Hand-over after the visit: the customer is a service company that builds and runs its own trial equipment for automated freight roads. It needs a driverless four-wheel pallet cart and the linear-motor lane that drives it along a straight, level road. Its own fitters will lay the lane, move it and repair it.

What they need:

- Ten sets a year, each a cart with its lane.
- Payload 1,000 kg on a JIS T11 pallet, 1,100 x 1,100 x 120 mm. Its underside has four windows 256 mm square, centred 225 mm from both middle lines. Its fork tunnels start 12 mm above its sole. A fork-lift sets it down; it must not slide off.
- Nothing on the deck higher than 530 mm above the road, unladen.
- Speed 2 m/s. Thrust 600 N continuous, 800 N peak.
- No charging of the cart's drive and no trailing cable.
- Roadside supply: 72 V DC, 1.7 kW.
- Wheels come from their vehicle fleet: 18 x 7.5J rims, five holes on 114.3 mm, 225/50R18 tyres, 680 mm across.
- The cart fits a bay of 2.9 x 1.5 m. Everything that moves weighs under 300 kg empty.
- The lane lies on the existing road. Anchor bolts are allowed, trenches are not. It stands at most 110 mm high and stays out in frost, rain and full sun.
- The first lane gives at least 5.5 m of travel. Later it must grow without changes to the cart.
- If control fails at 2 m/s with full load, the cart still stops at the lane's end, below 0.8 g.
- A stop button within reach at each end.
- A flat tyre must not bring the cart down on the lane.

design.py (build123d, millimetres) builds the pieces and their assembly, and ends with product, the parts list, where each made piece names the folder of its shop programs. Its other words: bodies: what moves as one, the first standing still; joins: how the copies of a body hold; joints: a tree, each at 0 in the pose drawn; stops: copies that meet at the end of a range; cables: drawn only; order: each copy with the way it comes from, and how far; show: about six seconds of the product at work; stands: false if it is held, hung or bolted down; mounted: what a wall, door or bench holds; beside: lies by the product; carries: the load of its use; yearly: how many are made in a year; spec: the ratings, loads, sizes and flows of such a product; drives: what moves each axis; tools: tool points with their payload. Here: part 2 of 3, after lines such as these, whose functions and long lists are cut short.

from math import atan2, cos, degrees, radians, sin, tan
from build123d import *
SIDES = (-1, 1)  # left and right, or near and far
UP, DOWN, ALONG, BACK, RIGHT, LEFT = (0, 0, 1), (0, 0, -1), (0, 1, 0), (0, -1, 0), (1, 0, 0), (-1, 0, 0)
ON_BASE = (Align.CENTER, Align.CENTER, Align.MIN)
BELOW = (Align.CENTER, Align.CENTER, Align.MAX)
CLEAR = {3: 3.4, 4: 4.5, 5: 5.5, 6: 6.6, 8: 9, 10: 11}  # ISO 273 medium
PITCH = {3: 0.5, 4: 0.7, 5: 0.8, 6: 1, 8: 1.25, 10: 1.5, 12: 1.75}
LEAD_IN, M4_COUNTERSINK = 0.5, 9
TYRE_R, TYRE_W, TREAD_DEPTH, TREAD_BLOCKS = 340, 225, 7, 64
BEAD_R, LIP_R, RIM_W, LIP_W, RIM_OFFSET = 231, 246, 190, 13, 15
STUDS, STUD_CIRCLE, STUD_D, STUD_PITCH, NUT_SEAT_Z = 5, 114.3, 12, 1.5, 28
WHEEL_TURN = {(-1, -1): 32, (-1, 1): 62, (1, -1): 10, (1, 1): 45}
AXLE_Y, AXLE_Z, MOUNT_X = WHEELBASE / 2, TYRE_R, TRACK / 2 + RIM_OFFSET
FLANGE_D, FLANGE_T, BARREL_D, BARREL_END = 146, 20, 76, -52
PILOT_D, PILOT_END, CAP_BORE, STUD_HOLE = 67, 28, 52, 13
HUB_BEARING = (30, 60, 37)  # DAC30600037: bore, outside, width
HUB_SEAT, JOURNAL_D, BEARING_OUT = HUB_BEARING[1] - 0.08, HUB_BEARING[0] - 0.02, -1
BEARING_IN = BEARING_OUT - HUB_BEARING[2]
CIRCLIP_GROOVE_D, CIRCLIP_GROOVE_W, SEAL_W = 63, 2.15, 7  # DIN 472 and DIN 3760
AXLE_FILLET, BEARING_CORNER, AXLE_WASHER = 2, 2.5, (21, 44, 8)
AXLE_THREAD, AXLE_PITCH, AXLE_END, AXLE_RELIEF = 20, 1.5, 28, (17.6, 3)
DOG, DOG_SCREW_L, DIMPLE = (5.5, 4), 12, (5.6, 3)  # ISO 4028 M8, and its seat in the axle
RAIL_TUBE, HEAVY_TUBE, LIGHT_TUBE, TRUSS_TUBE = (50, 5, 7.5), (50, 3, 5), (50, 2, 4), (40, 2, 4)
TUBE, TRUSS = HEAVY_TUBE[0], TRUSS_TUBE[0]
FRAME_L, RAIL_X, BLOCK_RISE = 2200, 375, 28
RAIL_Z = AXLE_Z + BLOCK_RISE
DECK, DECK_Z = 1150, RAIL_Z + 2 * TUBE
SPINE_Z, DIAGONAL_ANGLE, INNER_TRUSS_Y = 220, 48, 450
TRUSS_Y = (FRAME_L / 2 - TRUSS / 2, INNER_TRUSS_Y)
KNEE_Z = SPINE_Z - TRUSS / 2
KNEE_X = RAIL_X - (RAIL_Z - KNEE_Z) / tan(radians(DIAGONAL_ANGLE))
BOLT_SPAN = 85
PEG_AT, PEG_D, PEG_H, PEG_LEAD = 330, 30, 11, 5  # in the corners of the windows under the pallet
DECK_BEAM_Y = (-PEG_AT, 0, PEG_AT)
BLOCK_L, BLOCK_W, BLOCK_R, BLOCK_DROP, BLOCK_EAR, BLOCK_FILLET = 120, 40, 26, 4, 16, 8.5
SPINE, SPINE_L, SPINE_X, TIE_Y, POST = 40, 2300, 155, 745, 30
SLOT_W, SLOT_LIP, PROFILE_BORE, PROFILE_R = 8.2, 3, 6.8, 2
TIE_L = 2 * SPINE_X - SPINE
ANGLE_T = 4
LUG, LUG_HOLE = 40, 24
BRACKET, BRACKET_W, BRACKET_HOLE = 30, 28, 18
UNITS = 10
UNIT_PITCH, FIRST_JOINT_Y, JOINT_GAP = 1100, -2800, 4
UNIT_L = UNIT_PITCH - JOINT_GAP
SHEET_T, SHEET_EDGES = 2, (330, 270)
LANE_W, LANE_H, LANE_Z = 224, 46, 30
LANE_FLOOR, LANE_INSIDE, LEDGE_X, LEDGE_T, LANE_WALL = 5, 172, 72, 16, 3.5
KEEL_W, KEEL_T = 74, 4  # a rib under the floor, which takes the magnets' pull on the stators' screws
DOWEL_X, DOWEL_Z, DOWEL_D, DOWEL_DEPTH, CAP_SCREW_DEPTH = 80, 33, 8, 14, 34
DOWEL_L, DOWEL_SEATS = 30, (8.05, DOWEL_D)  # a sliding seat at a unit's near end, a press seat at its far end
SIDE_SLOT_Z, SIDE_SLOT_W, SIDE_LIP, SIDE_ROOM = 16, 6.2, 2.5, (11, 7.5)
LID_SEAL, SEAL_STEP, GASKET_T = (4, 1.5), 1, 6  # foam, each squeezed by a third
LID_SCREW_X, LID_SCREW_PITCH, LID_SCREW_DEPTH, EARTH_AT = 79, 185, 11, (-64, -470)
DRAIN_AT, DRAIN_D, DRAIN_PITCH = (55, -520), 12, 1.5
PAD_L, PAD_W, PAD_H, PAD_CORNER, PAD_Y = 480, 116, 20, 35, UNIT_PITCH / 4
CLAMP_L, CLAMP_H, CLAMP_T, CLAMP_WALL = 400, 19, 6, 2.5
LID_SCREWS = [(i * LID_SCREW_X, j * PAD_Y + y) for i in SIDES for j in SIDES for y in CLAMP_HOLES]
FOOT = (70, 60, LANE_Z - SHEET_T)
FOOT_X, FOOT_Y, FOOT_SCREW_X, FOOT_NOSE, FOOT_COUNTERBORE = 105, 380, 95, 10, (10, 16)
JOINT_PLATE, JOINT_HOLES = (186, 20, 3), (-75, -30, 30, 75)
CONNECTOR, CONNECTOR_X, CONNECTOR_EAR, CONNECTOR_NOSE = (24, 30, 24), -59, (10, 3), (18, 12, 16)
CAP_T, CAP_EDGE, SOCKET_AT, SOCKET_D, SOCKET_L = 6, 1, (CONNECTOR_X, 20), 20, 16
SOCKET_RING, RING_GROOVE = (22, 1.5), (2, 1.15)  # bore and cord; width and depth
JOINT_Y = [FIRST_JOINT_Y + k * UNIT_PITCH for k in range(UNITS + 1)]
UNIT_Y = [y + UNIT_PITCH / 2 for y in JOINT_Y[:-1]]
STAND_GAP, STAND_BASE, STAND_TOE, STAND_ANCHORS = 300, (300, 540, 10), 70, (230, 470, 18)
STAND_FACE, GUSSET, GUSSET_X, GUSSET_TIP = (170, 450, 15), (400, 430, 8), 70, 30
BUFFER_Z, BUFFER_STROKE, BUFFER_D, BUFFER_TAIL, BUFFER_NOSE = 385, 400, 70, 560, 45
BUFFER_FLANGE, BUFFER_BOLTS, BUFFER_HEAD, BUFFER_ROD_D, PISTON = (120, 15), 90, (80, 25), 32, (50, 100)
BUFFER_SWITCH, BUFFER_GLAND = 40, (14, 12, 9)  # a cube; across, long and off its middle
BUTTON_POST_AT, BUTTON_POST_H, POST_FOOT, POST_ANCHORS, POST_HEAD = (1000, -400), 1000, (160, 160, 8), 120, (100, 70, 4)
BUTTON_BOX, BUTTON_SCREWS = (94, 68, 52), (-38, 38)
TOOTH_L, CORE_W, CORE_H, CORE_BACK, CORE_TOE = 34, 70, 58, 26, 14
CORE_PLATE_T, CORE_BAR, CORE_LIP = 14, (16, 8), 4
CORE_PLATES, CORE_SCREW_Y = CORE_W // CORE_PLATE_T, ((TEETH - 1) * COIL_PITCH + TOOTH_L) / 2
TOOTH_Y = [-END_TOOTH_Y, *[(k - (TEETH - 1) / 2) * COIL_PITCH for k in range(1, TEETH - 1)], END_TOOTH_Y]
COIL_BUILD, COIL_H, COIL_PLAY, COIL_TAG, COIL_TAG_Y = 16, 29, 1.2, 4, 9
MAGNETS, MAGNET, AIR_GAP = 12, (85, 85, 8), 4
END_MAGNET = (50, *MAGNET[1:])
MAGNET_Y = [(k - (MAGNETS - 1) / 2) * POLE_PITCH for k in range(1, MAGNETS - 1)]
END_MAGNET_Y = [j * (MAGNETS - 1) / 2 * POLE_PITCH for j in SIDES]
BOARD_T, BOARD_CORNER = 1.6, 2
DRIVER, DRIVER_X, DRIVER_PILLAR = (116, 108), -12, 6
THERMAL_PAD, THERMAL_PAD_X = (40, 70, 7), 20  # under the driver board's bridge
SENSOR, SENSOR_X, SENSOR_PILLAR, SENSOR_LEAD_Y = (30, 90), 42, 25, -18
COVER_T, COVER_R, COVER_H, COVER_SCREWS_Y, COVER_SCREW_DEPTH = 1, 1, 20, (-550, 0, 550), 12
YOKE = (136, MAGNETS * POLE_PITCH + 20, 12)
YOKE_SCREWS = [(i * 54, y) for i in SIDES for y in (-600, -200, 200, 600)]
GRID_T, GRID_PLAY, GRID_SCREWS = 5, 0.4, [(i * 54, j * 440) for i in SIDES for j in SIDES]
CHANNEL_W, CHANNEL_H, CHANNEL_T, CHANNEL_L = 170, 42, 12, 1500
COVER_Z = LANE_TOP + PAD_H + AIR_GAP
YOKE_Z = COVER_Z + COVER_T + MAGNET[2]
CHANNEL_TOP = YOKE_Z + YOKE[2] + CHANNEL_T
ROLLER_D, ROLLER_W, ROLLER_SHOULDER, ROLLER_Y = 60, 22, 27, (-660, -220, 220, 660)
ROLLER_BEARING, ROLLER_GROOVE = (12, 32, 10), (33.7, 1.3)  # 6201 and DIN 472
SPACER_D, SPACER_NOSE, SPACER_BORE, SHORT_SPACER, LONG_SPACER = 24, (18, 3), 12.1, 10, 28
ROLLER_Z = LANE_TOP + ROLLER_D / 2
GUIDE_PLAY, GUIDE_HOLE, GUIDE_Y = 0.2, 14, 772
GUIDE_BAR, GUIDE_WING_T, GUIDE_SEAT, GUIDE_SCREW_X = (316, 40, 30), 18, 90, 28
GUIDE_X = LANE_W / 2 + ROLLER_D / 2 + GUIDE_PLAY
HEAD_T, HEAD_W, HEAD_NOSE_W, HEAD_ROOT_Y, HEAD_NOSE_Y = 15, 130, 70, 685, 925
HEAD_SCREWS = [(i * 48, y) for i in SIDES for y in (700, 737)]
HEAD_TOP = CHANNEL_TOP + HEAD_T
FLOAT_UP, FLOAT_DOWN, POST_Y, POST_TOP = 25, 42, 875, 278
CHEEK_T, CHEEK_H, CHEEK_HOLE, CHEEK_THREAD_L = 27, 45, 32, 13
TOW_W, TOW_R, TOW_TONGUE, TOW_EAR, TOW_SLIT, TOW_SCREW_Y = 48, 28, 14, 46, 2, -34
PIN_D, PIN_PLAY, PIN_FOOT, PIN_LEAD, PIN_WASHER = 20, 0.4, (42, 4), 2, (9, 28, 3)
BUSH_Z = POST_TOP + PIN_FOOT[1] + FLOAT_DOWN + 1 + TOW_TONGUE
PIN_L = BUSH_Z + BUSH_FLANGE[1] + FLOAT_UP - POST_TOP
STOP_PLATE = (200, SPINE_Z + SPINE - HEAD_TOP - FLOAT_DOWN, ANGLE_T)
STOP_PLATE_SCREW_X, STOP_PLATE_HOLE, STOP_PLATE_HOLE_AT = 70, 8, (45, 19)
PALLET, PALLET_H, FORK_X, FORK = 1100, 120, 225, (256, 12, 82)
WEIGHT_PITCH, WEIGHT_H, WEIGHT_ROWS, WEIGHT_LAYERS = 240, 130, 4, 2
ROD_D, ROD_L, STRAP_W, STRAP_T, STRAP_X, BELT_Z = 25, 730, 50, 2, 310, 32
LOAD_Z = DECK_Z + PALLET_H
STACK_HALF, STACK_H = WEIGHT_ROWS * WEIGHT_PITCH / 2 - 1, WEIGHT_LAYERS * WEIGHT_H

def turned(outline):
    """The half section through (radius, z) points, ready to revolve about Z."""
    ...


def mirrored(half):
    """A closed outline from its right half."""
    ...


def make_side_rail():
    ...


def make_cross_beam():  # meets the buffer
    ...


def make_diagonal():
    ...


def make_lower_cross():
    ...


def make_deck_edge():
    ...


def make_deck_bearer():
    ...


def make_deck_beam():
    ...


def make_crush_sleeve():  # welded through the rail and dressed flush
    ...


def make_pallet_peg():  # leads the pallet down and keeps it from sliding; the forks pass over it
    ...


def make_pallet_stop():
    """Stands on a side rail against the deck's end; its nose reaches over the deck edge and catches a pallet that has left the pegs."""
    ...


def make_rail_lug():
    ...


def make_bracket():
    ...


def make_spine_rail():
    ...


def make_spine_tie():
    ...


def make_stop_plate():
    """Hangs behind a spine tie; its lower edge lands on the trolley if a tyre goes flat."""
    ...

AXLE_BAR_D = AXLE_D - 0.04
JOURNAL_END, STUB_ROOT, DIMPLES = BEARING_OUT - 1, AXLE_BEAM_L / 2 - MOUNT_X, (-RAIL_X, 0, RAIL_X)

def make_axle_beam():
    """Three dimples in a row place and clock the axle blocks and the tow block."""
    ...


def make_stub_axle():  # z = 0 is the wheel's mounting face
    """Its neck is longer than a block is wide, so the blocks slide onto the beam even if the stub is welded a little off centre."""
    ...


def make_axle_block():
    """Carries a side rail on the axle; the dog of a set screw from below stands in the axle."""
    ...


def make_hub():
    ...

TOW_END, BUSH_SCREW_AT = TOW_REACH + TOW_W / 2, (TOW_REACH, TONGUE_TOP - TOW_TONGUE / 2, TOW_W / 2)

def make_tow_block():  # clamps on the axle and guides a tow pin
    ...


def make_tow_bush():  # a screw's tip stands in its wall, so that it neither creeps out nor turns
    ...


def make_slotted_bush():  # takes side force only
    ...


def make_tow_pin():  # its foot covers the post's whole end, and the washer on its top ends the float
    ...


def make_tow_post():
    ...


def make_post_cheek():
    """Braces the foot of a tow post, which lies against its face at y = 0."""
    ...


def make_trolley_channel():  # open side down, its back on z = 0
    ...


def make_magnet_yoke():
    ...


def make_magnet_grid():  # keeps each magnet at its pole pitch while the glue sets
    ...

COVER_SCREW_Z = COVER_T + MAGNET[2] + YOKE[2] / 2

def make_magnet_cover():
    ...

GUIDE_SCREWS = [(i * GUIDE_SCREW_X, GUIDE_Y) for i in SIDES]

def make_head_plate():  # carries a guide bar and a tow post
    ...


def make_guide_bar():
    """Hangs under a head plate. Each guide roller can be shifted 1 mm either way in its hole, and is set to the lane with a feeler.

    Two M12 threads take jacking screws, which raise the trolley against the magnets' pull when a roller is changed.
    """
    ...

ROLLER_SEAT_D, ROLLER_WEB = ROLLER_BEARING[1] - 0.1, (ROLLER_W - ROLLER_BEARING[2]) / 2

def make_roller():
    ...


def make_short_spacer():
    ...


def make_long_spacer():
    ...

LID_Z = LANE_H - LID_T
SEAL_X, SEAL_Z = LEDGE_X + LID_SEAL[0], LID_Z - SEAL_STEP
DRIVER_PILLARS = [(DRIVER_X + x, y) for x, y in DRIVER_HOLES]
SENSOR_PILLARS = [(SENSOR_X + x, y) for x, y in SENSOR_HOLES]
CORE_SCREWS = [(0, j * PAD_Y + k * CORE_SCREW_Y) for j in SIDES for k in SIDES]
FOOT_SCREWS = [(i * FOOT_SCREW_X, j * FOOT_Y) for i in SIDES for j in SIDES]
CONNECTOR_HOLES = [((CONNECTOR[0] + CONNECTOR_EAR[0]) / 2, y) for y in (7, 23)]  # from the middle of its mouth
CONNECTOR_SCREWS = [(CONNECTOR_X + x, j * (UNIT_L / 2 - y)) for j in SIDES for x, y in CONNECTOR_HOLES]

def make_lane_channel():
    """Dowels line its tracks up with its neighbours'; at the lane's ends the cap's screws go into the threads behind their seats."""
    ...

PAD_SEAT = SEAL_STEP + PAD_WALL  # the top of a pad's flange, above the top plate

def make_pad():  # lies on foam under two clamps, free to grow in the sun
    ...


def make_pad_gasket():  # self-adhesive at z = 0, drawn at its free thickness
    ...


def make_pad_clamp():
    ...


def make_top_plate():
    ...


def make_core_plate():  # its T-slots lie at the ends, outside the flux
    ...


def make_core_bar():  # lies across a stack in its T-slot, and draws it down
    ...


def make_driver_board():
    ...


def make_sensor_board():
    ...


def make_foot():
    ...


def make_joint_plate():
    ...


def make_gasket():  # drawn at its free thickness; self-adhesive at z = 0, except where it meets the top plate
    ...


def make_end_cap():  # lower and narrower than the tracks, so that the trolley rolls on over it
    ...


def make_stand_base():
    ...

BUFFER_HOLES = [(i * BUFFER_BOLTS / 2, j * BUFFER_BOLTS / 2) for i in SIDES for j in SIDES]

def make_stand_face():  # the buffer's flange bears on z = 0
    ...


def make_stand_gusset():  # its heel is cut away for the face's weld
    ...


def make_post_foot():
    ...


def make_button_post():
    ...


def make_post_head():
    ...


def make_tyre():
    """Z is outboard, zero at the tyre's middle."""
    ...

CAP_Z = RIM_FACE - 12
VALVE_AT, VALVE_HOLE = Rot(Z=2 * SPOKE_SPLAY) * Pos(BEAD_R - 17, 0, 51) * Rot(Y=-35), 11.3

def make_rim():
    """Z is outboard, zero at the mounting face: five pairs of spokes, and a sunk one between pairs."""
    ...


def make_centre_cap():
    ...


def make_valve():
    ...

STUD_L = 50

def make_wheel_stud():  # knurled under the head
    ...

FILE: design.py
def make_wheel_nut():  # 60 degree seat
    with BuildPart() as nut:
        with BuildSketch(Plane.XY.offset(9)):
            RegularPolygon(19 / 2, 6, major_radius=False)
        extrude(amount=18)
        revolve(turned([(0, 0), (7.5, 0), (11.5, 7), (11.5, 9), (9, 9), (9, 29), (5, 34), (0, 35)]), Axis.Z)
        Cylinder(STUD_D / 2, 27, align=ON_BASE, mode=Mode.SUBTRACT)
    return nut.part


def hub_bearing_ring(seat_d, play, corner):
    """A ring between its seat and the two ball tracks, which lean toward each other."""
    width, seat, edge = HUB_BEARING[2], seat_d / 2, abs(corner)
    tracks = [(22, 0), (22, 8), (19, 14), (19, width - 14), (22, width - 8), (22, width)]
    with BuildPart() as part:
        revolve(turned([(seat + corner, width), (seat, width - edge), (seat, edge), (seat + corner, 0), *[(r + play, z) for r, z in tracks]]), Axis.Z)
    return part.part


def make_grease_cap():
    with BuildPart() as cap:
        r = CAP_BORE / 2 + 0.08
        revolve(turned([(r - 1, -7), (r, -7), (r, 0), (r + 2, 0), (r + 2, 2), (r - 2, 4), (r - 5, 10), (0, 10), (0, 9), (r - 6, 9), (r - 3, 3), (r - 1, 1)]), Axis.Z)
    return cap.part


def circlip(bore, groove_d, thick):  # DIN 472, as it sits in its groove
    with BuildPart() as clip:
        add(ring(bore, groove_d, thick))
        with Locations((groove_d / 2, 0)):
            Box(groove_d / 3, groove_d / 5, 2 * thick, mode=Mode.SUBTRACT)
    return clip.part


def make_lip_seal():
    with BuildPart() as seal:
        r, lip = HUB_BEARING[1] / 2 + 0.1, AXLE_BAR_D / 2
        revolve(turned([(lip + 1.5, 0), (r, 0), (r, SEAL_W), (r - 2, SEAL_W), (r - 2, 2), (lip + 3, 2), (lip + 3, 6), (lip, 6), (lip, 5)]), Axis.Z)
    return seal.part


# ---------------------------------------------------------------- bought: standard parts

def ring(bore, outside, width):
    with BuildPart() as part:
        Cylinder(outside / 2, width, align=ON_BASE)
        Hole(bore / 2)
    return part.part


def screw(head, d, length):
    """head: cap (ISO 4762), button (ISO 7380), countersunk (ISO 10642), pan (ISO 7045) or hex (ISO 4017)."""
    r, key = d / 2, {3: 2, 4: 2.5, 5: 3, 6: 4, 8: 5, 10: 6, 12: 8}[d]
    across = {"cap": {5: 8.5, 6: 10, 8: 13, 10: 16, 12: 18}, "button": {4: 7.6, 5: 9.5, 6: 10.5, 8: 14}, "countersunk": {4: 8.96}, "pan": {3: 5.6}}.get(head, {}).get(d, d)
    top = {"cap": d, "button": 0.55 * d, "pan": 0.8 * d, "hex": 0.64 * d}.get(head, 0)
    crown = {"cap": [(r, 0), (across / 2, 0), (across / 2, 0.9 * top), (0.45 * across, top)],
             "button": [(r, 0), (across / 2, 0), (across / 2, 0.15 * top), (0.4 * across, 0.65 * top), (0.22 * across, top)],
             "pan": [(r, 0), (across / 2, 0), (across / 2, 0.45 * top), (0.29 * across, top)],
             "countersunk": [(r, r - across / 2), (across / 2, 0)]}.get(head, [(r, top)])
    with BuildPart() as part:
        revolve(turned([(0, -length), (0.85 * r, -length), (r, 0.15 * r - length), *crown, (0, top)]), Axis.Z)
        with BuildSketch(Plane.XY.offset(top)):
            RegularPolygon({"hex": 1.6 * d, "cap": 0.77 * d}.get(head, key) / 2, 6, major_radius=False)
        if head == "hex":
            extrude(amount=-top)
        else:
            extrude(amount=-0.35 * d, mode=Mode.SUBTRACT)
    return part.part


def make_dog_screw():  # z = 0 is the tip
    dog_d, dog_l = DOG
    with BuildPart() as part:
        revolve(turned([(0, 0), (dog_d / 2, 0), (dog_d / 2, dog_l - LEAD_IN), (8 / 2, dog_l + LEAD_IN), (8 / 2, DOG_SCREW_L), (0, DOG_SCREW_L)]), Axis.Z)
        with BuildSketch(Plane.XY.offset(DOG_SCREW_L)):
            RegularPolygon(4 / 2, 6, major_radius=False)
        extrude(amount=-3, mode=Mode.SUBTRACT)
    return part.part


def make_dowel():  # pressed home in one channel; it slides in the next, and stops short of that seat's floor
    with BuildPart() as dowel:
        Cylinder(DOWEL_D / 2, DOWEL_L, align=ON_BASE)
        chamfer(dowel.edges().filter_by(GeomType.CIRCLE), LEAD_IN)
    return dowel.part


def hex_nut(d, flats, height, collar=0):
    with BuildPart() as nut:
        with BuildSketch():
            RegularPolygon(flats / 2, 6, major_radius=False)
        extrude(amount=height)
        Cylinder(0.47 * flats, height + collar, align=ON_BASE)
        Hole(d / 2)
    return nut.part


def make_slot_nut():  # slot 8, M8; z = 0 is the profile's face
    with BuildPart() as nut:
        with BuildSketch(Plane.YZ):
            Polygon(*mirrored([(4.4, -7.6), (7.4, -4.6), (7.4, -SLOT_LIP), (3.9, -SLOT_LIP), (3.9, -1)]), align=None)
        extrude(amount=10, both=True)
        Hole(8 / 2)
    return nut.part


NUT_BAR_T = 6


def make_nut_bar():  # z = 0 is the lane's side
    with BuildPart() as bar:
        with Locations((0, 0, -SIDE_LIP)):
            Box(JOINT_PLATE[0] - 6, 10, NUT_BAR_T, align=BELOW)
        with Locations(*[(x, 0) for x in JOINT_HOLES]):
            Hole(5 / 2)
    return bar.part


def pillar(length):  # M3, male below and female above
    with BuildPart() as part:
        with BuildSketch():
            RegularPolygon(5.5 / 2, 6, major_radius=False)
        extrude(amount=length)
        Cylinder(3 / 2, LANE_FLOOR, align=BELOW)
        with Locations((0, 0, length)):
            Cylinder(3 / 2, 5, align=BELOW, mode=Mode.SUBTRACT)
    return part.part


def make_thermal_pad():  # leads the bridge's heat into the channel's floor; drawn at its free thickness
    with BuildPart() as pad:
        Box(*THERMAL_PAD, align=ON_BASE)
    return pad.part


def magnet_block(size):
    with BuildPart() as magnet:
        Box(*size, align=ON_BASE)
        fillet(magnet.edges().filter_by(Axis.Z), 2)
    return magnet.part


def make_magnet():
    return magnet_block(MAGNET)


def make_end_magnet():
    return magnet_block(END_MAGNET)


COIL_W = CORE_W + 2 * COIL_BUILD


def make_coil():  # on a bobbin, with two solder tags
    with BuildPart() as coil:
        with BuildSketch():
            RectangleRounded(COIL_W, TOOTH_L + 2 * COIL_BUILD, COIL_BUILD + 2)
            Rectangle(CORE_W + COIL_PLAY, TOOTH_L + COIL_PLAY, mode=Mode.SUBTRACT)
        extrude(amount=COIL_H)
        with Locations(*[(COIL_W / 2 + COIL_TAG / 2, k * COIL_TAG_Y) for k in SIDES]):
            Box(COIL_TAG, 1.5, 3, align=ON_BASE)
    return coil.part


def make_buffer():  # z = 0 is the seat of its flange; the switch on its tail opens as soon as the rod moves
    (flange, flange_t), (gland_d, gland_l, gland_y), gland = BUFFER_FLANGE, BUFFER_GLAND, BUFFER_NOSE - 15
    rod, bore, floor = BUFFER_ROD_D / 2 + 0.05, PISTON[0] / 2 + 0.05, gland - PISTON[1] - BUFFER_STROKE - 2
    with BuildPart() as buffer:
        revolve(turned([(0, -BUFFER_TAIL), (BUFFER_D / 2, -BUFFER_TAIL), (BUFFER_D / 2, BUFFER_NOSE), (rod, BUFFER_NOSE), (rod, gland), (bore, gland),
                        (bore, floor), (0, floor)]), Axis.Z)
        with BuildSketch():
            RectangleRounded(flange, flange, 8)
            Circle(BUFFER_D / 2, mode=Mode.SUBTRACT)
            with Locations(*BUFFER_HOLES):
                Circle(CLEAR[10] / 2, mode=Mode.SUBTRACT)
        extrude(amount=flange_t)
        with Locations((0, 0, -BUFFER_TAIL)):
            Box(BUFFER_SWITCH, BUFFER_SWITCH, BUFFER_SWITCH, align=BELOW)
            with Locations(*[(0, k * gland_y) for k in SIDES]):
                Cylinder(gland_d / 2, BUFFER_SWITCH + gland_l, align=BELOW)
    return buffer.part


BUFFER_REACH = BUFFER_NOSE + BUFFER_STROKE + BUFFER_HEAD[1]


def make_buffer_rod():  # fully out
    rod, piston, head, top, neck = BUFFER_ROD_D / 2, PISTON[0] / 2, BUFFER_HEAD[0] / 2, BUFFER_NOSE - 15, BUFFER_NOSE + BUFFER_STROKE
    with BuildPart() as part:
        revolve(turned([(0, top - PISTON[1]), (piston, top - PISTON[1]), (piston, top), (rod, top), (rod, neck), (head, neck), (head, BUFFER_REACH - 4),
                        (head - 4, BUFFER_REACH), (0, BUFFER_REACH)]), Axis.Z)
    return part.part


def make_chock():
    with BuildPart() as chock:
        with BuildSketch(Plane.YZ):
            with BuildLine():
                Polyline((70, 125), (100, 125), (120, 0), (-100, 0), (-100, 8))
                RadiusArc((-100, 8), (70, 125), -TYRE_R)
            make_face()
        extrude(amount=60, both=True)
    return chock.part


def unit_connector(way):
    """Its mouth lies at y = 0 and looks that way. The plug's nose stands out, and finds the next unit's socket after the dowels have entered."""
    (width, length, height), (ear_w, ear_t), (nose_w, nose_l, nose_h) = CONNECTOR, CONNECTOR_EAR, CONNECTOR_NOSE
    with BuildPart() as part:
        with Locations((0, -way * length / 2)):
            Box(width, length, height, align=ON_BASE)
            with Locations((ear_w / 2, 0)):
                Box(width + ear_w, length, ear_t, align=ON_BASE)
        with Locations(*[(x, -way * y) for x, y in CONNECTOR_HOLES]):
            Hole(CLEAR[3] / 2)
        with Locations((0, 0, height / 2)):
            if way > 0:
                Box(nose_w, nose_l, nose_h, align=(Align.CENTER, Align.MIN, Align.CENTER))
                chamfer(part.edges().group_by(Axis.Y)[-1], 1.5)
            else:
                Box(nose_w + 0.6, nose_l, nose_h + 0.6, align=(Align.CENTER, Align.MIN, Align.CENTER), mode=Mode.SUBTRACT)
    return part.part


def make_drain():  # screwed in from below, flush with the floor
    with BuildPart() as drain:
        with BuildSketch():
            RegularPolygon(17 / 2, 6, major_radius=False)
        extrude(amount=8)
        Cylinder(DRAIN_D / 2, LANE_FLOOR, align=BELOW)
    return drain.part


def make_socket():  # z = 0 is the outside of the panel
    with BuildPart() as socket:
        revolve(turned([(0, -SOCKET_L), (SOCKET_D / 2, -SOCKET_L), (SOCKET_D / 2, 0), (14, 0), (14, 4), (11.5, 4), (11.5, 24), (9.5, 24), (9.5, 8), (0, 8)]), Axis.Z)
        add(ring(sum(SOCKET_RING) - RING_GROOVE[0], sum(SOCKET_RING) + RING_GROOVE[0], RING_GROOVE[1]), mode=Mode.SUBTRACT)
    return socket.part


def make_socket_ring():
    with BuildPart() as seal:
        Torus(sum(SOCKET_RING) / 2, SOCKET_RING[1] / 2)
    return seal.part


GLAND_Z, GLAND_X = 25, BUTTON_BOX[0] / 2 + 18


def make_stop_button():  # a gland for the loop on one side, and a plug on the other
    with BuildPart() as box:
        Box(*BUTTON_BOX, align=ON_BASE)
        fillet(box.edges().filter_by(Axis.Z), 6)
        high = BUTTON_BOX[2]
        revolve(turned([(0, high), (14, high), (14, high + 16), (20, high + 18), (20, high + 26), (12, high + 30), (0, high + 31)]), Axis.Z)
        with Locations((0, 0, GLAND_Z)):
            Cylinder(15 / 2, 2 * GLAND_X, rotation=(0, 90, 0))
        with Locations(*[(x, 0) for x in BUTTON_SCREWS]):
            Cylinder(5 / 2, 10, align=ON_BASE, mode=Mode.SUBTRACT)
    return box.part


LOOP_D, LOOP_OUT, LOOP_Z, CLIP_L = 4, 4, LANE_Z + 3.5, 24


def make_lid_seal():  # drawn at its free thickness
    with BuildPart() as seal:
        Box(LID_SEAL[0], UNIT_L, LID_SEAL[1], align=ON_BASE)
    return seal.part


LUG_T, LUG_BARREL_AT = 1, (-9, 0, 3)


def make_earth_lug():
    with BuildPart() as lug:
        with BuildSketch():
            Circle(5)
            Rectangle(-LUG_BARREL_AT[0], 10, align=(Align.MAX, Align.CENTER))
            Circle(5.3 / 2, mode=Mode.SUBTRACT)
        extrude(amount=LUG_T)
        with Locations(Pos(LUG_BARREL_AT) * Rot(X=90)):
            Cylinder(2.8, 10)
            Hole(2.1)
    return lug.part


def make_cable_clip():  # z = 0 sticks to the wall
    with BuildPart() as clip:
        with BuildSketch(Plane.YZ):
            Polygon((-3.5, 0), (9, 0), (9, 1.5), (3.5, 1.5), (3.5, 7.5), (-3.5, 7.5), align=None)
            with Locations((0, LOOP_OUT)):
                Circle(LOOP_D / 2 + 0.2, mode=Mode.SUBTRACT)
        extrude(amount=CLIP_L / 2, both=True)
    return clip.part


TIE_W, TIE_T, TIE_TAIL, TIE_AT_Y, LEAD_AT = 5, 1.2, 45, -755, (-15, -TUBE / 2 - 2)


def make_cable_tie():  # round a side rail, and the lead under it
    with BuildSketch() as bundle:
        RectangleRounded(TUBE, TUBE, RAIL_TUBE[2])
        with Locations(LEAD_AT):
            Rectangle(6, 4.4)
    with BuildPart() as tie:
        with BuildSketch(Plane.XZ):
            add(bundle.sketch)
            offset(amount=TIE_T)
            with Locations((-TUBE / 2 - TIE_T / 2, 0)):
                Rectangle(TIE_T, TUBE / 2 + TIE_TAIL, align=BELOW[1:])
            add(bundle.sketch, mode=Mode.SUBTRACT)
        extrude(amount=TIE_W / 2, both=True)
    return tie.part


def instrument(length, width, height):
    with BuildPart() as case:
        Box(length, width, height, align=ON_BASE)
        fillet(case.edges().filter_by(Axis.Z), 3)
    return case.part


def make_ground_sheet():
    flat = FOOT_X + FOOT[0] / 2 + 2
    with BuildPart() as sheet:
        with BuildSketch(Plane.XZ):
            with BuildLine():
                for z in (0, SHEET_T):
                    Line((-flat, z), (flat, z))
                    for i, edge in zip(SIDES, SHEET_EDGES):
                        crest = (i * (flat + 40), 26 + z)
                        TangentArc(crest, (i * flat, z), tangent=(-i, 0))
                        TangentArc(crest, (i * edge, z), tangent=(i, 0))
                for i, edge in zip(SIDES, SHEET_EDGES):
                    Line((i * edge, 0), (i * edge, SHEET_T))
            make_face()
        extrude(amount=UNITS * UNIT_PITCH / 2, both=True)
    return sheet.part


# ---------------------------------------------------------------- bought: the load

def make_pallet():
    fork_w, fork_low, fork_high = FORK
    with BuildPart() as pallet:
        Box(PALLET, PALLET, PALLET_H, align=ON_BASE)
        fillet(pallet.edges().filter_by(Axis.Z), 10)
        for side in (Plane.XZ, Plane.YZ):
            with BuildSketch(side):
                with Locations(*[(i * FORK_X, (fork_low + fork_high) / 2) for i in SIDES]):
                    Rectangle(fork_w, fork_high - fork_low)
            extrude(amount=PALLET / 2, both=True, mode=Mode.SUBTRACT)
            for way in SIDES:
                with BuildSketch(side.offset(way * PALLET / 2)):
                    with Locations(*[(i * FORK_X, (fork_high + PALLET_H) / 2 - 2) for i in SIDES]):
                        with GridLocations(fork_w / 8, 0, 8, 1):
                            Rectangle(fork_w / 8 - 4, 24)
                extrude(amount=-way * 30, mode=Mode.SUBTRACT)
        with BuildSketch():
            with GridLocations(2 * FORK_X, 2 * FORK_X, 2, 2):
                Rectangle(fork_w, fork_w)
        extrude(amount=fork_low, mode=Mode.SUBTRACT)
    return pallet.part


def make_weight():
    side = WEIGHT_PITCH - 2
    with BuildPart() as weight:
        Box(side, side, WEIGHT_H, align=ON_BASE)
        fillet(weight.edges().filter_by(Axis.Z), 24)
        fillet(weight.edges().group_by(Axis.Z)[0] + weight.edges().group_by(Axis.Z)[-1], 12)
        Hole(ROD_D / 2 + 0.5)
        for way in SIDES:
            with BuildSketch(Plane.XZ.offset(way * side / 2)):
                with Locations((0, WEIGHT_H - 38)):
                    RectangleRounded(110, 32, 8)
            extrude(amount=-way * 25, mode=Mode.SUBTRACT)
    return weight.part


def make_belt():
    with BuildPart() as belt:
        with BuildSketch():
            RectangleRounded(2 * (STACK_HALF + STRAP_T), 2 * (STACK_HALF + STRAP_T), 24 + STRAP_T)
            RectangleRounded(2 * STACK_HALF, 2 * STACK_HALF, 24, mode=Mode.SUBTRACT)
        extrude(amount=STRAP_W)
    return belt.part


def make_strap():  # over the stack and through a fork tunnel; z = 0 is the pallet's top
    under = FORK[2] - PALLET_H
    with BuildPart() as strap:
        with BuildSketch(Plane.YZ):
            for t, mode in ((STRAP_T, Mode.ADD), (0, Mode.SUBTRACT)):
                Polygon(*mirrored([(PALLET / 2 + t, under - t), (PALLET / 2 + t, t / 4), (STACK_HALF + t, STACK_H - 6 + t / 2), (STACK_HALF - 6 + t / 2, STACK_H + t)]), align=None, mode=mode)
        extrude(amount=STRAP_W / 2, both=True)
    return strap.part


def make_ratchet():
    with BuildPart() as ratchet:
        with BuildSketch(Plane.YZ):
            Polygon((-60, 0), (130, 0), (130, 14), (100, 30), (20, 52), (-20, 52), (-60, 16), align=None)
        extrude(amount=STRAP_W / 2 + 5, both=True)
        with Locations((0, -10, 2)):
            Box(STRAP_W + 2, 200, 60, align=ON_BASE, mode=Mode.SUBTRACT)
        with Locations((0, 0, 28)):
            Cylinder(10, STRAP_W + 18, rotation=(0, 90, 0))
    return ratchet.part


def make_strap_spool():  # the webbing that a ratchet has wound up
    return ring(20, 52, STRAP_W)


def make_strap_hank():  # the straps' free ends, tied up
    with BuildPart() as hank:
        with BuildSketch():
            for k in range(3):
                SlotOverall(380 - 24 * k, 110 - 24 * k)
                SlotOverall(364 - 24 * k, 94 - 24 * k, mode=Mode.SUBTRACT)
        extrude(amount=STRAP_W)
        with Locations((90, 0, 0)):
            Box(STRAP_W, 122, STRAP_W + 14, align=ON_BASE)
        fillet(hank.edges().filter_by(Axis.X).group_by(Axis.Z)[-1], 10)
    return hank.part


# ---------------------------------------------------------------- places

def at(point, z, x=None):
    """A place at a point, with the piece's Z, and its X if that matters, along these directions."""
    return Plane(point, x_dir=x, z_dir=z).location


def in_corner(point, leg_y, leg_z):
    return at(point, leg_z, Vector(leg_y).cross(Vector(leg_z)))


def half_turn(way):
    """Turns what is drawn for +X or +Y round to the other side or end."""
    return Rot(Z=90 - 90 * way)


def out(places, z):
    return [place * Pos(0, 0, z) for place in places]


CORNERS = [(i, j) for j in SIDES for i in SIDES]
TRUSSES = [(j, j * y) for j in SIDES for y in TRUSS_Y]
RISE = (cos(radians(DIAGONAL_ANGLE)), 0, sin(radians(DIAGONAL_ANGLE)))

rails = [at((i * RAIL_X, 0, RAIL_Z + TUBE / 2), UP, (0, 1, 0)) for i in SIDES]
beams = [Pos(0, j * (FRAME_L - TUBE) / 2, RAIL_Z + TUBE / 2) for j in SIDES]
diagonals = [Pos(0, y) * half_turn(i) * at(((KNEE_X + RAIL_X) / 2, 0, (KNEE_Z + RAIL_Z) / 2), (0, -1, 0), RISE) for _, y in TRUSSES for i in SIDES]
lower_crosses = [at((0, y, KNEE_Z), (0, -1, 0), (1, 0, 0)) for _, y in TRUSSES]
deck_edges = [Rot(Z=90 * k) * Pos(0, (TUBE - DECK) / 2, DECK_Z - TUBE / 2) for k in range(4)]
bearers = [at((i * RAIL_X, 0, DECK_Z - TUBE / 2), UP, (0, 1, 0)) for i in SIDES]
pallet_stops = [at((i * RAIL_X, j * DECK / 2, RAIL_Z + TUBE), (j, 0, 0), (0, j, 0)) for i, j in CORNERS]
lugs = [in_corner((i * SPINE_X, y + j * TRUSS / 2, SPINE_Z), (0, j, 0), DOWN) for j, y in TRUSSES for i in SIDES]
spines = [at((i * SPINE_X, 0, SPINE_Z + SPINE / 2), (0, 1, 0), (1, 0, 0)) for i in SIDES]
ties = [at((0, j * TIE_Y, SPINE_Z + SPINE / 2), (1, 0, 0), (0, 1, 0)) for j in SIDES]
tie_brackets = [in_corner((i * TIE_L / 2, j * (TIE_Y - SPINE / 2), SPINE_Z + SPINE / 2), (-i, 0, 0), (0, -j, 0)) for i, j in CORNERS]
stop_plates = [half_turn(j) * at((0, TIE_Y - SPINE / 2, HEAD_TOP + FLOAT_DOWN), (0, -1, 0), (1, 0, 0)) for j in SIDES]
cheeks = [Pos(0, j * POST_Y + k * POST / 2, HEAD_TOP) * half_turn(k) for j in SIDES for k in SIDES]

# Each slot fastening is a place on the profile's face, with X along the slot.
LEG_Y, LEG_Z = at((0, BRACKET_HOLE, 0), UP, (0, 1, 0)), at((0, 0, BRACKET_HOLE), (0, 1, 0), UP)
slots = {"lug": [lug * at((0, LUG_HOLE, 0), UP, (0, 1, 0)) for lug in lugs],
         "spine": [b * LEG_Z for b in tie_brackets],
         "plate": [p * Pos(i * STOP_PLATE_SCREW_X, STOP_PLATE[1] - SPINE / 2) for p in stop_plates for i in SIDES],
         "tie": [b * LEG_Y for b in tie_brackets],
         "post": [cheek * at((0, 0, CHEEK_HOLE), ALONG, UP) for cheek in cheeks]}
slot_nuts = [place for places in slots.values() for place in places]
CART_SLOTS = len(slot_nuts) - len(slots["post"])
angle_screws, cheek_screws = out(slot_nuts[:CART_SLOTS], ANGLE_T), out(slots["post"], CHEEK_T)

axles = [at((0, j * AXLE_Y, AXLE_Z), (1, 0, 0), (0, 1, 0)) for j in SIDES]
blocks = [at((i * RAIL_X, j * AXLE_Y, AXLE_Z), (1, 0, 0), (0, 1, 0)) for i, j in CORNERS]
axle_bolts = [Pos(i * RAIL_X, j * AXLE_Y + k * BOLT_SPAN / 2, RAIL_Z) for i, j in CORNERS for k in SIDES]
tow_blocks = [half_turn(-j) * axles[0] for j in SIDES]
dog_screws = [axle * at((0, DIMPLE[1] - AXLE_BAR_D / 2, z), BACK) for axle in axles for z in DIMPLES]
bushes = [Pos(0, j * POST_Y, BUSH_Z) * half_turn(-j) for j in SIDES]
pins = [Pos(0, j * POST_Y, POST_TOP) for j in SIDES]
hubs = [at((i * MOUNT_X, j * AXLE_Y, AXLE_Z), (i, 0, 0), (0, cos(radians(WHEEL_TURN[i, j])), sin(radians(WHEEL_TURN[i, j])))) for i, j in CORNERS]
studs = [hub * spot for hub in hubs for spot in PolarLocations(STUD_CIRCLE / 2, STUDS, 180 / STUDS).local_locations]

heads = [half_turn(j) * Pos(0, 0, CHANNEL_TOP) for j in SIDES]
guide_bars = [Pos(0, j * GUIDE_Y, CHANNEL_TOP - GUIDE_BAR[2]) for j in SIDES]
support_seats = [at((i * CHANNEL_W / 2, y, ROLLER_Z), (i, 0, 0)) for y in ROLLER_Y for i in SIDES]
guide_seats = [bar * at((i * GUIDE_X, 0, 0), DOWN) for bar in guide_bars for i in SIDES]
guide_washers = [bar * Pos(i * GUIDE_X, 0, GUIDE_WING_T) for bar in guide_bars for i in SIDES]
roller_bearings = out(support_seats, SHORT_SPACER) + out(guide_seats, LONG_SPACER)
grid = at((0, 0, YOKE_Z), DOWN, RIGHT)
cover_screws = [at((i * (YOKE[0] / 2 + COVER_T), y, COVER_Z + COVER_SCREW_Z), (i, 0, 0)) for i in SIDES for y in COVER_SCREWS_Y]


def in_units(spots, z, turn=Location()):
    return [Pos(x, unit + y, LANE_Z + z) * turn for unit in UNIT_Y for x, y in spots]


FROM_BELOW = Rot(X=180)
PADS = [(0, j * PAD_Y) for j in SIDES]
COIL_Y = [j * PAD_Y + y for j in SIDES for y in TOOTH_Y]
DRIVER_Z, SENSOR_Z = LANE_FLOOR + DRIVER_PILLAR, LANE_FLOOR + SENSOR_PILLAR
core_plates = [core * at(((k + 0.5) * CORE_PLATE_T - CORE_W / 2, 0, 0), (1, 0, 0), (0, 1, 0)) for core in in_units(PADS, LANE_FLOOR) for k in range(CORE_PLATES)]
feet = [Pos(i * FOOT_X, unit + j * FOOT_Y, SHEET_T) * half_turn(i) for unit in UNIT_Y for i in SIDES for j in SIDES]
gaskets = [at((0, y - way * JOINT_GAP / 2, LANE_Z), (0, way, 0), (-way, 0, 0)) for y, way in zip(JOINT_Y, [-1] + [1] * UNITS)]
pad_clamps = [pad * half_turn(i) for pad in in_units(PADS, LANE_H) for i in SIDES]
dowels = [at((i * DOWEL_X, y - JOINT_GAP / 2 - DOWEL_DEPTH, LANE_Z + DOWEL_Z), ALONG) for y in JOINT_Y[1:-1] for i in SIDES]
joint_plates = [at((i * LANE_W / 2, y, LANE_Z + SIDE_SLOT_Z), (i, 0, 0), (0, 1, 0)) for y in JOINT_Y[1:-1] for i in SIDES]
side_screws = [bar * Pos(x, 0) for bar in out(joint_plates, JOINT_PLATE[2]) for x in JOINT_HOLES]
unit_sockets, unit_plugs = (in_units([(CONNECTOR_X, j * UNIT_L / 2)], LANE_FLOOR) for j in SIDES)
connector_screws = in_units(CONNECTOR_SCREWS, LANE_FLOOR + CONNECTOR_EAR[1])
for k in (0, 1, -2, -1):  # at the lane's ends there is no connector, and its screws only shut their holes
    connector_screws[k] *= Pos(0, 0, -CONNECTOR_EAR[1])

ENDS = list(zip(SIDES, (JOINT_Y[0], JOINT_Y[-1])))
CAP_OUT = JOINT_GAP / 2 + CAP_T
end_caps = [at((0, y + j * (CAP_OUT - CAP_T / 2) + CAP_T / 2, LANE_Z), BACK, RIGHT) for j, y in ENDS]
cap_screws = [at((i * DOWEL_X, y + j * CAP_OUT, LANE_Z + DOWEL_Z), (0, j, 0)) for j, y in ENDS for i in SIDES]
sockets = [at((SOCKET_AT[0], y + j * CAP_OUT, LANE_Z + SOCKET_AT[1]), (0, j, 0), RIGHT) for j, y in ENDS]
stands = [Pos(0, y + j * STAND_GAP) * half_turn(-j) for j, y in ENDS]  # on the road under the stand's face, with Y toward the lane

stand_bases = [stand * Pos(0, STAND_TOE - STAND_BASE[1] / 2) for stand in stands]
gussets = [stand * at((i * GUSSET_X + GUSSET[2] / 2, -STAND_FACE[2], STAND_BASE[2]), LEFT, BACK) for stand in stands for i in SIDES]
buffers = [stand * at((0, 0, BUFFER_Z), ALONG, LEFT) for stand in stands]
button_posts = [stand * Pos(*BUTTON_POST_AT) for stand in stands]
post_heads = out(button_posts, POST_FOOT[2] + BUTTON_POST_H)
buttons = out(post_heads, POST_HEAD[2])
CLIP_Y = (-PAD_Y, -170, 170, PAD_Y)
clips = [at((-LANE_W / 2, unit + y, LOOP_Z), (-1, 0, 0), (0, -1, 0)) for unit in UNIT_Y for y in CLIP_Y]
LOGGER_AT, PICKUP_AT = (-200, 0, DECK_Z - TUBE), (RAIL_X + TUBE / 2, -870, RAIL_Z + TUBE / 2)

GRID = [(k - (WEIGHT_ROWS - 1) / 2) * WEIGHT_PITCH for k in range(WEIGHT_ROWS)]
stacks = [(x, y) for x in GRID for y in GRID]
rods = [Pos(x, y, LOAD_Z) for x, y in stacks if max(abs(x), abs(y)) > WEIGHT_PITCH]
ratchets = [Pos(i * (STRAP_X - 10), -260, LOAD_Z + STACK_H + STRAP_T) for i in SIDES]

if __name__ == "__main__":
    def each(piece, places):
        return [place * piece for place in places]

    assembly = Compound(children=[
        Pos(0, (JOINT_Y[0] + JOINT_Y[-1]) / 2) * make_ground_sheet(),  # Ground sheet-1
        *each(make_lane_channel(), in_units([(0, 0)], 0)),  # Lane channel
        *each(make_top_plate(), in_units([(0, 0)], LID_Z)),  # Top plate
        *each(make_lid_seal(), in_units([(i * (LEDGE_X + SEAL_X) / 2, 0) for i in SIDES], SEAL_Z)),  # Lid seal
        *each(make_pad_gasket(), in_units(PADS, LANE_H)),  # Pad gasket
        *each(make_pad_clamp(), pad_clamps),  # Pad clamp
        *each(screw("countersunk", 4, 16), in_units(LID_SCREWS, LANE_H + CLAMP_T)),  # Top plate screw
        *each(make_pad(), in_units(PADS, LANE_H + PAD_SEAT)),  # Pad
        *each(make_core_plate(), core_plates),  # Core plate
        *each(make_core_bar(), in_units(CORE_SCREWS, LANE_FLOOR + CORE_LIP)),  # Core bar
        *each(screw("cap", 6, 20), in_units(CORE_SCREWS, -KEEL_T, FROM_BELOW)),  # Core screw
        *each(make_coil(), in_units([(0, y) for y in COIL_Y], LANE_FLOOR + CORE_BACK)),  # Coil
        *each(pillar(DRIVER_PILLAR), in_units(DRIVER_PILLARS, LANE_FLOOR)),  # Short pillar
        *each(pillar(SENSOR_PILLAR), in_units(SENSOR_PILLARS, LANE_FLOOR)),  # Long pillar
        *each(make_thermal_pad(), in_units([(DRIVER_X + THERMAL_PAD_X, 0)], LANE_FLOOR)),  # Thermal pad
        *each(make_driver_board(), in_units([(DRIVER_X, 0)], DRIVER_Z)),  # Driver board
        *each(make_sensor_board(), in_units([(SENSOR_X, 0)], SENSOR_Z)),  # Sensor board
        *each(screw("pan", 3, 6), in_units(DRIVER_PILLARS, DRIVER_Z + BOARD_T) + in_units(SENSOR_PILLARS, SENSOR_Z + BOARD_T)),  # Board screw
        *each(make_earth_lug(), in_units([EARTH_AT], LANE_FLOOR)),  # Earth lug
        *each(screw("button", 5, 6), in_units([EARTH_AT], LANE_FLOOR + LUG_T)),  # Earth screw
        *each(make_foot(), feet),  # Foot
        *each(screw("cap", 5, 20), in_units(FOOT_SCREWS, FOOT_COUNTERBORE[1] - FOOT[2], FROM_BELOW)),  # Foot screw
        *each(make_drain(), in_units([DRAIN_AT], 0, FROM_BELOW)),  # Drain
        *each(unit_connector(1), unit_plugs[:-1]),  # Unit plug
        *each(unit_connector(-1), unit_sockets[1:]),  # Unit socket
        *each(screw("pan", 3, 8), connector_screws),  # Connector screw
        *each(make_gasket(), gaskets),  # Gasket
        *each(make_dowel(), dowels),  # Dowel
        *each(make_joint_plate(), joint_plates),  # Joint plate
        *each(make_nut_bar(), joint_plates),  # Nut bar
        *each(screw("button", 5, 12), side_screws),  # Side screw
        *each(make_end_cap(), end_caps),  # End cap
        *each(ring(6.4, DOWEL_D, DOWEL_DEPTH + JOINT_GAP), out(cap_screws, -CAP_T - JOINT_GAP - DOWEL_DEPTH)),  # Dowel bush
        *each(screw("button", 6, 35), cap_screws),  # End cap screw
        *each(make_socket(), sockets),  # Socket
        *each(make_socket_ring(), out(sockets, RING_GROOVE[1] / 2)),  # Socket ring
        *each(hex_nut(SOCKET_D, 24, 5), [s * FROM_BELOW for s in out(sockets, -CAP_T)]),  # Socket nut
        *each(make_stand_base(), stand_bases),  # Stand base
        *each(make_stand_face(), [stand * at((0, 0, STAND_BASE[2]), BACK, RIGHT) for stand in stands]),  # Stand face
        *each(make_stand_gusset(), gussets),  # Stand gusset
        *each(make_buffer(), buffers),  # Buffer
        *each(make_buffer_rod(), buffers),  # Buffer rod
        *each(screw("cap", 10, 30), [b * Pos(x, y, BUFFER_FLANGE[1]) for b in buffers for x, y in BUFFER_HOLES]),  # Buffer screw
        *each(make_post_foot(), button_posts),  # Post foot
        *each(make_button_post(), [post * at((0, 0, POST_FOOT[2] + BUTTON_POST_H / 2), LEFT, UP) for post in button_posts]),  # Button post
        *each(make_post_head(), post_heads),  # Post head
        *each(make_stop_button(), buttons),  # Stop button
        *each(screw("button", 5, 12), [head * Pos(x, 0) * FROM_BELOW for head in post_heads for x in BUTTON_SCREWS]),  # Button screw
        *each(make_chock(), [button_posts[0] * Pos(x, 0) for x in (180, 320)]),  # Chock
        *each(make_cable_clip(), clips),  # Cable clip

        Pos(0, 0, CHANNEL_TOP) * make_trolley_channel(),  # Trolley channel-1
        Pos(0, 0, YOKE_Z) * make_magnet_yoke(),  # Magnet yoke-1
        grid * make_magnet_grid(),  # Magnet grid-1
        *each(screw("countersunk", 4, 12), [grid * Pos(x, y, GRID_T) for x, y in GRID_SCREWS]),  # Grid screw
        *each(make_magnet(), [Pos(0, y, COVER_Z + COVER_T) for y in MAGNET_Y]),  # Magnet
        *each(make_end_magnet(), [Pos(0, y, COVER_Z + COVER_T) for y in END_MAGNET_Y]),  # End magnet
        Pos(0, 0, COVER_Z) * make_magnet_cover(),  # Magnet cover-1
        *each(screw("button", 4, 8), cover_screws),  # Cover screw
        *each(screw("cap", 8, 20), [Pos(x, y, CHANNEL_TOP) for x, y in YOKE_SCREWS]),  # Yoke screw
        *each(make_head_plate(), heads),  # Head plate
        *each(screw("cap", 8, 25), [head * Pos(x, y, HEAD_T) for head in heads for x, y in HEAD_SCREWS + GUIDE_SCREWS]),  # Head screw
        *each(make_tow_post(), [Pos(0, j * POST_Y, HEAD_TOP) for j in SIDES]),  # Tow post
        *each(screw("cap", 8, 35), [head * Pos(0, POST_Y) * FROM_BELOW for head in heads]),  # Post screw
        *each(make_post_cheek(), cheeks),  # Post cheek
        *each(screw("cap", 8, 25), [cheek * Pos(0, CHEEK_T / 2, -HEAD_T) * FROM_BELOW for cheek in cheeks]),  # Cheek foot screw
        *each(screw("cap", 8, 35), cheek_screws),  # Cheek screw
        *each(make_tow_pin(), pins),  # Tow pin
        *each(ring(*PIN_WASHER), out(pins, PIN_L)),  # Pin washer
        *each(screw("cap", 8, 110), out(pins, PIN_L + PIN_WASHER[2])),  # Pin screw
        *each(make_guide_bar(), guide_bars),  # Guide bar
        *each(screw("cap", 12, 35), out(support_seats, SHORT_SPACER + ROLLER_BEARING[2])),  # Short roller screw
        *each(screw("cap", 12, 80), out(guide_seats, LONG_SPACER + ROLLER_BEARING[2])),  # Long roller screw
        *each(ring(13, 24, 2.5), guide_washers),  # Guide washer
        *each(hex_nut(12, 18, 10.8, 3.6), out(guide_washers, 2.5)),  # Guide nut
        *each(make_short_spacer(), support_seats),  # Short spacer
        *each(make_long_spacer(), guide_seats),  # Long spacer
        *each(ring(ROLLER_BEARING[0], 18.4, ROLLER_BEARING[2]), roller_bearings),  # Roller inner ring
        *each(ring(18.5, ROLLER_BEARING[1], ROLLER_BEARING[2]), roller_bearings),  # Roller outer ring
        *each(make_roller(), out(roller_bearings, -ROLLER_WEB)),  # Roller
        *each(circlip(27, ROLLER_GROOVE[0], 1.2), out(roller_bearings, ROLLER_BEARING[2])),  # Roller circlip

        *each(make_side_rail(), rails),  # Side rail
        *each(make_cross_beam(), beams),  # Cross beam
        *each(make_diagonal(), diagonals),  # Diagonal
        *each(make_lower_cross(), lower_crosses),  # Lower cross
        *each(make_deck_edge(), deck_edges),  # Deck edge
        *each(make_deck_bearer(), bearers),  # Deck bearer
        *each(make_deck_beam(), [Pos(0, y, DECK_Z - TUBE / 2) for y in DECK_BEAM_Y]),  # Deck beam
        *each(make_pallet_peg(), [Pos(i * PEG_AT, j * PEG_AT, DECK_Z) for i, j in CORNERS]),  # Pallet peg
        *each(make_pallet_stop(), pallet_stops),  # Pallet stop
        *each(make_rail_lug(), lugs),  # Rail lug
        *each(make_spine_rail(), spines),  # Spine rail
        *each(make_spine_tie(), ties),  # Spine tie
        *each(make_bracket(), tie_brackets),  # Bracket
        *each(make_stop_plate(), stop_plates),  # Stop plate
        *each(make_slot_nut(), slot_nuts),  # Slot nut
        *each(screw("button", 8, 12), angle_screws),  # Angle screw
        *each(make_axle_beam(), axles),  # Axle beam
        *each(make_stub_axle(), hubs),  # Stub axle
        *each(make_axle_block(), blocks),  # Axle block
        *each(make_dog_screw(), dog_screws),  # Axle set screw
        *each(make_crush_sleeve(), axle_bolts),  # Crush sleeve
        *each(screw("hex", 10, 100), [b * FROM_BELOW for b in out(axle_bolts, -BLOCK_EAR)]),  # Axle bolt
        *each(ring(10.5, 20, 2), out(axle_bolts, TUBE)),  # Axle bolt washer
        *each(hex_nut(10, 16, 8.4, 3), out(axle_bolts, TUBE + 2)),  # Axle bolt nut
        *each(make_tow_block(), tow_blocks),  # Tow block
        *each(screw("cap", 8, 50), [b * at((TOW_SCREW_Y, -TOW_R, 0), (0, -1, 0)) for b in tow_blocks]),  # Clamp screw
        bushes[0] * make_tow_bush(),  # Tow bush-1
        bushes[1] * make_slotted_bush(),  # Slotted bush-1
        *each(screw("button", 5, 12), [b * Pos(BUSH_SCREW_AT) for b in tow_blocks]),  # Bush screw
        *each(hub_bearing_ring(HUB_BEARING[0], 0, BEARING_CORNER), out(hubs, BEARING_IN)),  # Hub inner ring
        *each(ring(*AXLE_WASHER), out(hubs, BEARING_OUT)),  # Axle washer
        *each(hex_nut(AXLE_THREAD, 30, 14, 4), out(hubs, BEARING_OUT + AXLE_WASHER[2])),  # Axle nut
        at(LOGGER_AT, DOWN, (1, 0, 0)) * instrument(110, 40, 30),  # Logger-1
        at(PICKUP_AT, RIGHT, ALONG) * instrument(20, 20, 12),  # Accelerometer-1
        Pos(RAIL_X, TIE_AT_Y, RAIL_Z + TUBE / 2) * make_cable_tie(),  # Cable tie-1

        *each(make_hub(), hubs),  # Hub
        *each(hub_bearing_ring(HUB_BEARING[1], 0.05, -LEAD_IN), out(hubs, BEARING_IN)),  # Hub outer ring
        *each(circlip(54, CIRCLIP_GROOVE_D, 2), out(hubs, BEARING_IN - 2)),  # Circlip
        *each(make_lip_seal(), out(hubs, BARREL_END + 1)),  # Lip seal
        *each(make_grease_cap(), out(hubs, PILOT_END)),  # Grease cap
        *each(make_wheel_stud(), studs),  # Wheel stud
        *each(make_rim(), hubs),  # Rim
        *each(make_tyre(), out(hubs, -RIM_OFFSET)),  # Tyre
        *each(make_centre_cap(), out(hubs, CAP_Z - 4)),  # Centre cap
        *each(make_valve(), [hub * VALVE_AT for hub in hubs]),  # Valve
        *each(make_wheel_nut(), out(studs, NUT_SEAT_Z)),  # Wheel nut

        Pos(0, 0, DECK_Z) * make_pallet(),  # Pallet-1
        *each(make_weight(), [Pos(x, y, LOAD_Z + k * WEIGHT_H) for k in range(WEIGHT_LAYERS) for x, y in stacks]),  # Weight
        *each(ring(ROD_D - 4, ROD_D, ROD_L), rods),  # Rod
        Pos(0, 0, LOAD_Z + BELT_Z) * make_belt(),  # Belt-1
        *each(make_strap(), [Pos(i * STRAP_X, 0, LOAD_Z) for i in SIDES]),  # Strap
        *each(make_ratchet(), ratchets),  # Ratchet
        *each(make_strap_spool(), [r * at((-STRAP_W / 2, 0, 28), (1, 0, 0)) for r in ratchets]),  # Strap spool
        Pos(60, 0, LOAD_Z + STACK_H) * make_strap_hank(),  # Strap hank-1
    ])


# ---------------------------------------------------------------- product

def made(folder, material, finish):
    return {"folder": folder, "material": material, "finish": finish}


def bought(name, finish, material, grams, **more):
    return {"bought": name, "finish": finish, "material": material, "grams": grams, **more}


def plated(name):
    return {"bought": name, "finish": "zinc steel"}


def thread(male, d, start, end, pitch=None, x=0):
    return {"male": male, "d": d, "pitch": pitch or PITCH[d], "from": [x, 0, start], "to": [x, 0, end]}


def copies(name, count, group=0):
    """Names of `count` copies in a row; `group` says which such row."""
    return [f"{name}-{group * count + k + 1}" for k in range(count)]


def one(name, k):
    return f"{name}-{k + 1}"


def put(names, way=None, travel=0):
    step = {"put": [names] if isinstance(names, str) else names}
    return {**step, "from": list(way), "travel": travel} if way else step


def group(name, steps):
    return {"group": name, "steps": steps}


def axis_of(place):
    return [round(v, 6) for v in place.z_axis.direction]


def point_of(place):
    return [round(v, 3) for v in place.position]


TUBE_STEEL, EXTRUDED, ORANGE = ("stainless steel 304", "stainless steel"), ("aluminium 6063-T6", "aluminium"), "#eea552 plastic"
WHEEL_SET, HUB_UNIT = "wheel 18 x 7.5J, 5 x 114.3, with tyre 225/50R18 95H", "double-row sealed wheel bearing DAC30600037"
LASHING = "ratchet lashing strap, 50 mm webbing"
BUFFER_UNIT = "hydraulic end buffer, 400 stroke, 4 kJ, 12 kN, gas return, with a stroke switch 2 NC, 24 V 2 A"
CONNECTOR_PAIR = "floating blind-mate {}, keyed and touch-proof, 2 x 40 A 250 V with leading earth and 4 signal pins"
STAND_STEEL = ("structural steel S355", "#e0b414 paint")

# Every screw without a locknut goes in with medium threadlocker; those in the lane's floor with thread sealant, under the head too.
pieces = {
    "Side rail": made("side_rail", *TUBE_STEEL),
    "Cross beam": made("cross_beam", *TUBE_STEEL),
    "Diagonal": made("diagonal", *TUBE_STEEL),
    "Lower cross": made("lower_cross", *TUBE_STEEL),
    "Deck edge": made("deck_edge", *TUBE_STEEL),
    "Deck bearer": made("deck_bearer", *TUBE_STEEL),
    "Deck beam": made("deck_beam", *TUBE_STEEL),
    "Rail lug": made("rail_lug", *TUBE_STEEL),
    "Crush sleeve": made("crush_sleeve", *TUBE_STEEL),
    "Pallet peg": made("pallet_peg", *TUBE_STEEL),
    "Pallet stop": made("pallet_stop", *TUBE_STEEL),
    "Spine rail": made("spine_rail", *EXTRUDED),
    "Spine tie": made("spine_tie", *EXTRUDED),
    "Bracket": made("bracket", *EXTRUDED),
    "Stop plate": made("stop_plate", "aluminium 5052-H32", "aluminium"),
    "Axle beam": made("axle_beam", "structural steel S355", "zinc steel"),
    "Stub axle": made("stub_axle", "structural steel S355", "zinc steel"),
    "Axle block": made("axle_block", "mild steel S235", "black paint"),
    "Hub": made("hub", "steel C45", "zinc steel"),
    "Tow block": made("tow_block", "aluminium 6061-T6", "aluminium"),
    "Tow bush": made("tow_bush", "acetal (POM)", "black plastic"),
    "Slotted bush": made("slotted_bush", "acetal (POM)", "black plastic"),
    "Tow pin": made("tow_pin", "stainless steel 303", "stainless steel"),
    "Tow post": made("tow_post", *EXTRUDED),
    "Post cheek": made("post_cheek", "aluminium 6061-T6", "aluminium"),
    "Trolley channel": made("trolley_channel", *EXTRUDED),
    "Magnet yoke": made("magnet_yoke", "mild steel S235", "zinc steel"),
    "Magnet grid": made("magnet_grid", "aluminium 5052-H32", "aluminium"),
    "Magnet cover": made("magnet_cover", *TUBE_STEEL),
    "Head plate": made("head_plate", "aluminium 6061-T6", "aluminium"),
    "Guide bar": made("guide_bar", "aluminium 6061-T6", "aluminium"),
    "Roller": made("roller", "acetal (POM)", "black plastic"),
    "Short spacer": made("short_spacer", "stainless steel 303", "stainless steel"),
    "Long spacer": made("long_spacer", "stainless steel 303", "stainless steel"),
    "Lane channel": made("lane_channel", *EXTRUDED),
    "Top plate": made("top_plate", "aluminium 5052-H32", "aluminium"),
    "Pad": made("pad", "ASA", "#33353d plastic"),
    "Pad gasket": made("pad_gasket", "foam", "black rubber"),
    "Pad clamp": made("pad_clamp", *EXTRUDED),
    "Core plate": made("core_plate", "electrical steel M400-50A", "steel"),
    "Core bar": made("core_bar", "mild steel S235", "black paint"),
    "Driver board": made("driver_board", "FR4", "green plastic"),
    "Sensor board": made("sensor_board", "FR4", "green plastic"),
    "Foot": made("foot", "ASA", "#b02a34 plastic"),
    "Joint plate": made("joint_plate", *TUBE_STEEL),
    "Gasket": made("gasket", "foam", "black rubber"),
    "End cap": made("end_cap", "aluminium 5052-H32", "aluminium"),
    "Stand base": made("stand_base", *STAND_STEEL),
    "Stand face": made("stand_face", *STAND_STEEL),
    "Stand gusset": made("stand_gusset", *STAND_STEEL),
    "Post foot": made("post_foot", *TUBE_STEEL),
    "Button post": made("button_post", *TUBE_STEEL),
    "Post head": made("post_head", *TUBE_STEEL),

    "Rim": bought(WHEEL_SET, "#5d6067 paint", "aluminium A356", 10200, inside="black paint"),
    "Tyre": bought(WHEEL_SET, "black rubber", "rubber NR", 10300),
    "Centre cap": bought(WHEEL_SET, "black plastic", "ABS", 30),
    "Valve": bought(WHEEL_SET, "black rubber", "rubber EPDM", 10),
    "Wheel stud": bought("knurled wheel stud M12x1.5 x 70", "zinc steel", "steel", 75, threads=[thread(True, STUD_D, 0, STUD_L, STUD_PITCH)]),
    "Wheel nut": bought("wheel nut M12x1.5, 60 degree seat", "chrome", "steel", 50, threads=[thread(False, STUD_D, 0, 27, STUD_PITCH)]),
    "Hub inner ring": bought(HUB_UNIT, "steel", "bearing steel 100Cr6", 150),
    "Hub outer ring": bought(HUB_UNIT, "steel", "bearing steel 100Cr6", 270),
    "Circlip": bought("circlip DIN472 60x2", "blackened steel", "spring steel", 11, flexible=True),
    "Lip seal": bought("shaft seal DIN3760 40x60x7", "black rubber", "rubber NBR", 18),
    "Grease cap": bought("trailer hub grease cap 52", "zinc steel", "steel", 40),
    "Axle washer": bought("hardened washer DIN7349 M20, 21 x 44 x 8", "zinc steel", "steel", 73),
    "Axle nut": bought("locknut DIN985 M20x1.5", "zinc steel", "steel", 55, threads=[thread(False, AXLE_THREAD, 0, 18, AXLE_PITCH)]),
    "Axle bolt": {"bought": "ISO4017 M10x100"},
    "Axle bolt washer": {"bought": "ISO7089 M10"},
    "Axle bolt nut": {"bought": "ISO7040 M10"},
    "Axle set screw": bought("dog-point set screw ISO4028 M8x12", "zinc steel", "steel", 3, threads=[thread(True, 8, DOG_SCREW_L, DOG[1])]),
    "Clamp screw": plated("ISO4762 M8x50"),
    "Bush screw": plated("ISO7380 M5x12"),
    "Angle screw": plated("ISO7380 M8x12"),
    "Slot nut": bought("T-slot nut, slot 8, M8", "zinc steel", "steel", 9, threads=[thread(False, 8, -1, -7.6)]),
    "Logger": bought("vibration logger, 3.7 V 0.3 W, with its own protected cell", "black plastic", "ABS", 150),
    "Accelerometer": bought("three-axis accelerometer 3.3 V", "black plastic", "ABS", 10),
    "Cable tie": bought("cable tie 5 x 280", "black plastic", "PA6", 2, flexible=True),

    "Magnet": bought("linear motor magnet N42SH, 85 x 85 x 8, nickel plated", "nickel", "neodymium", 433),
    "End magnet": bought("neodymium block N42SH, 85 x 50 x 8, nickel plated", "nickel", "neodymium", 255),
    "Grid screw": plated("ISO10642 M4x12"),
    "Cover screw": plated("ISO7380 M4x8"),
    "Yoke screw": plated("ISO4762 M8x20"),
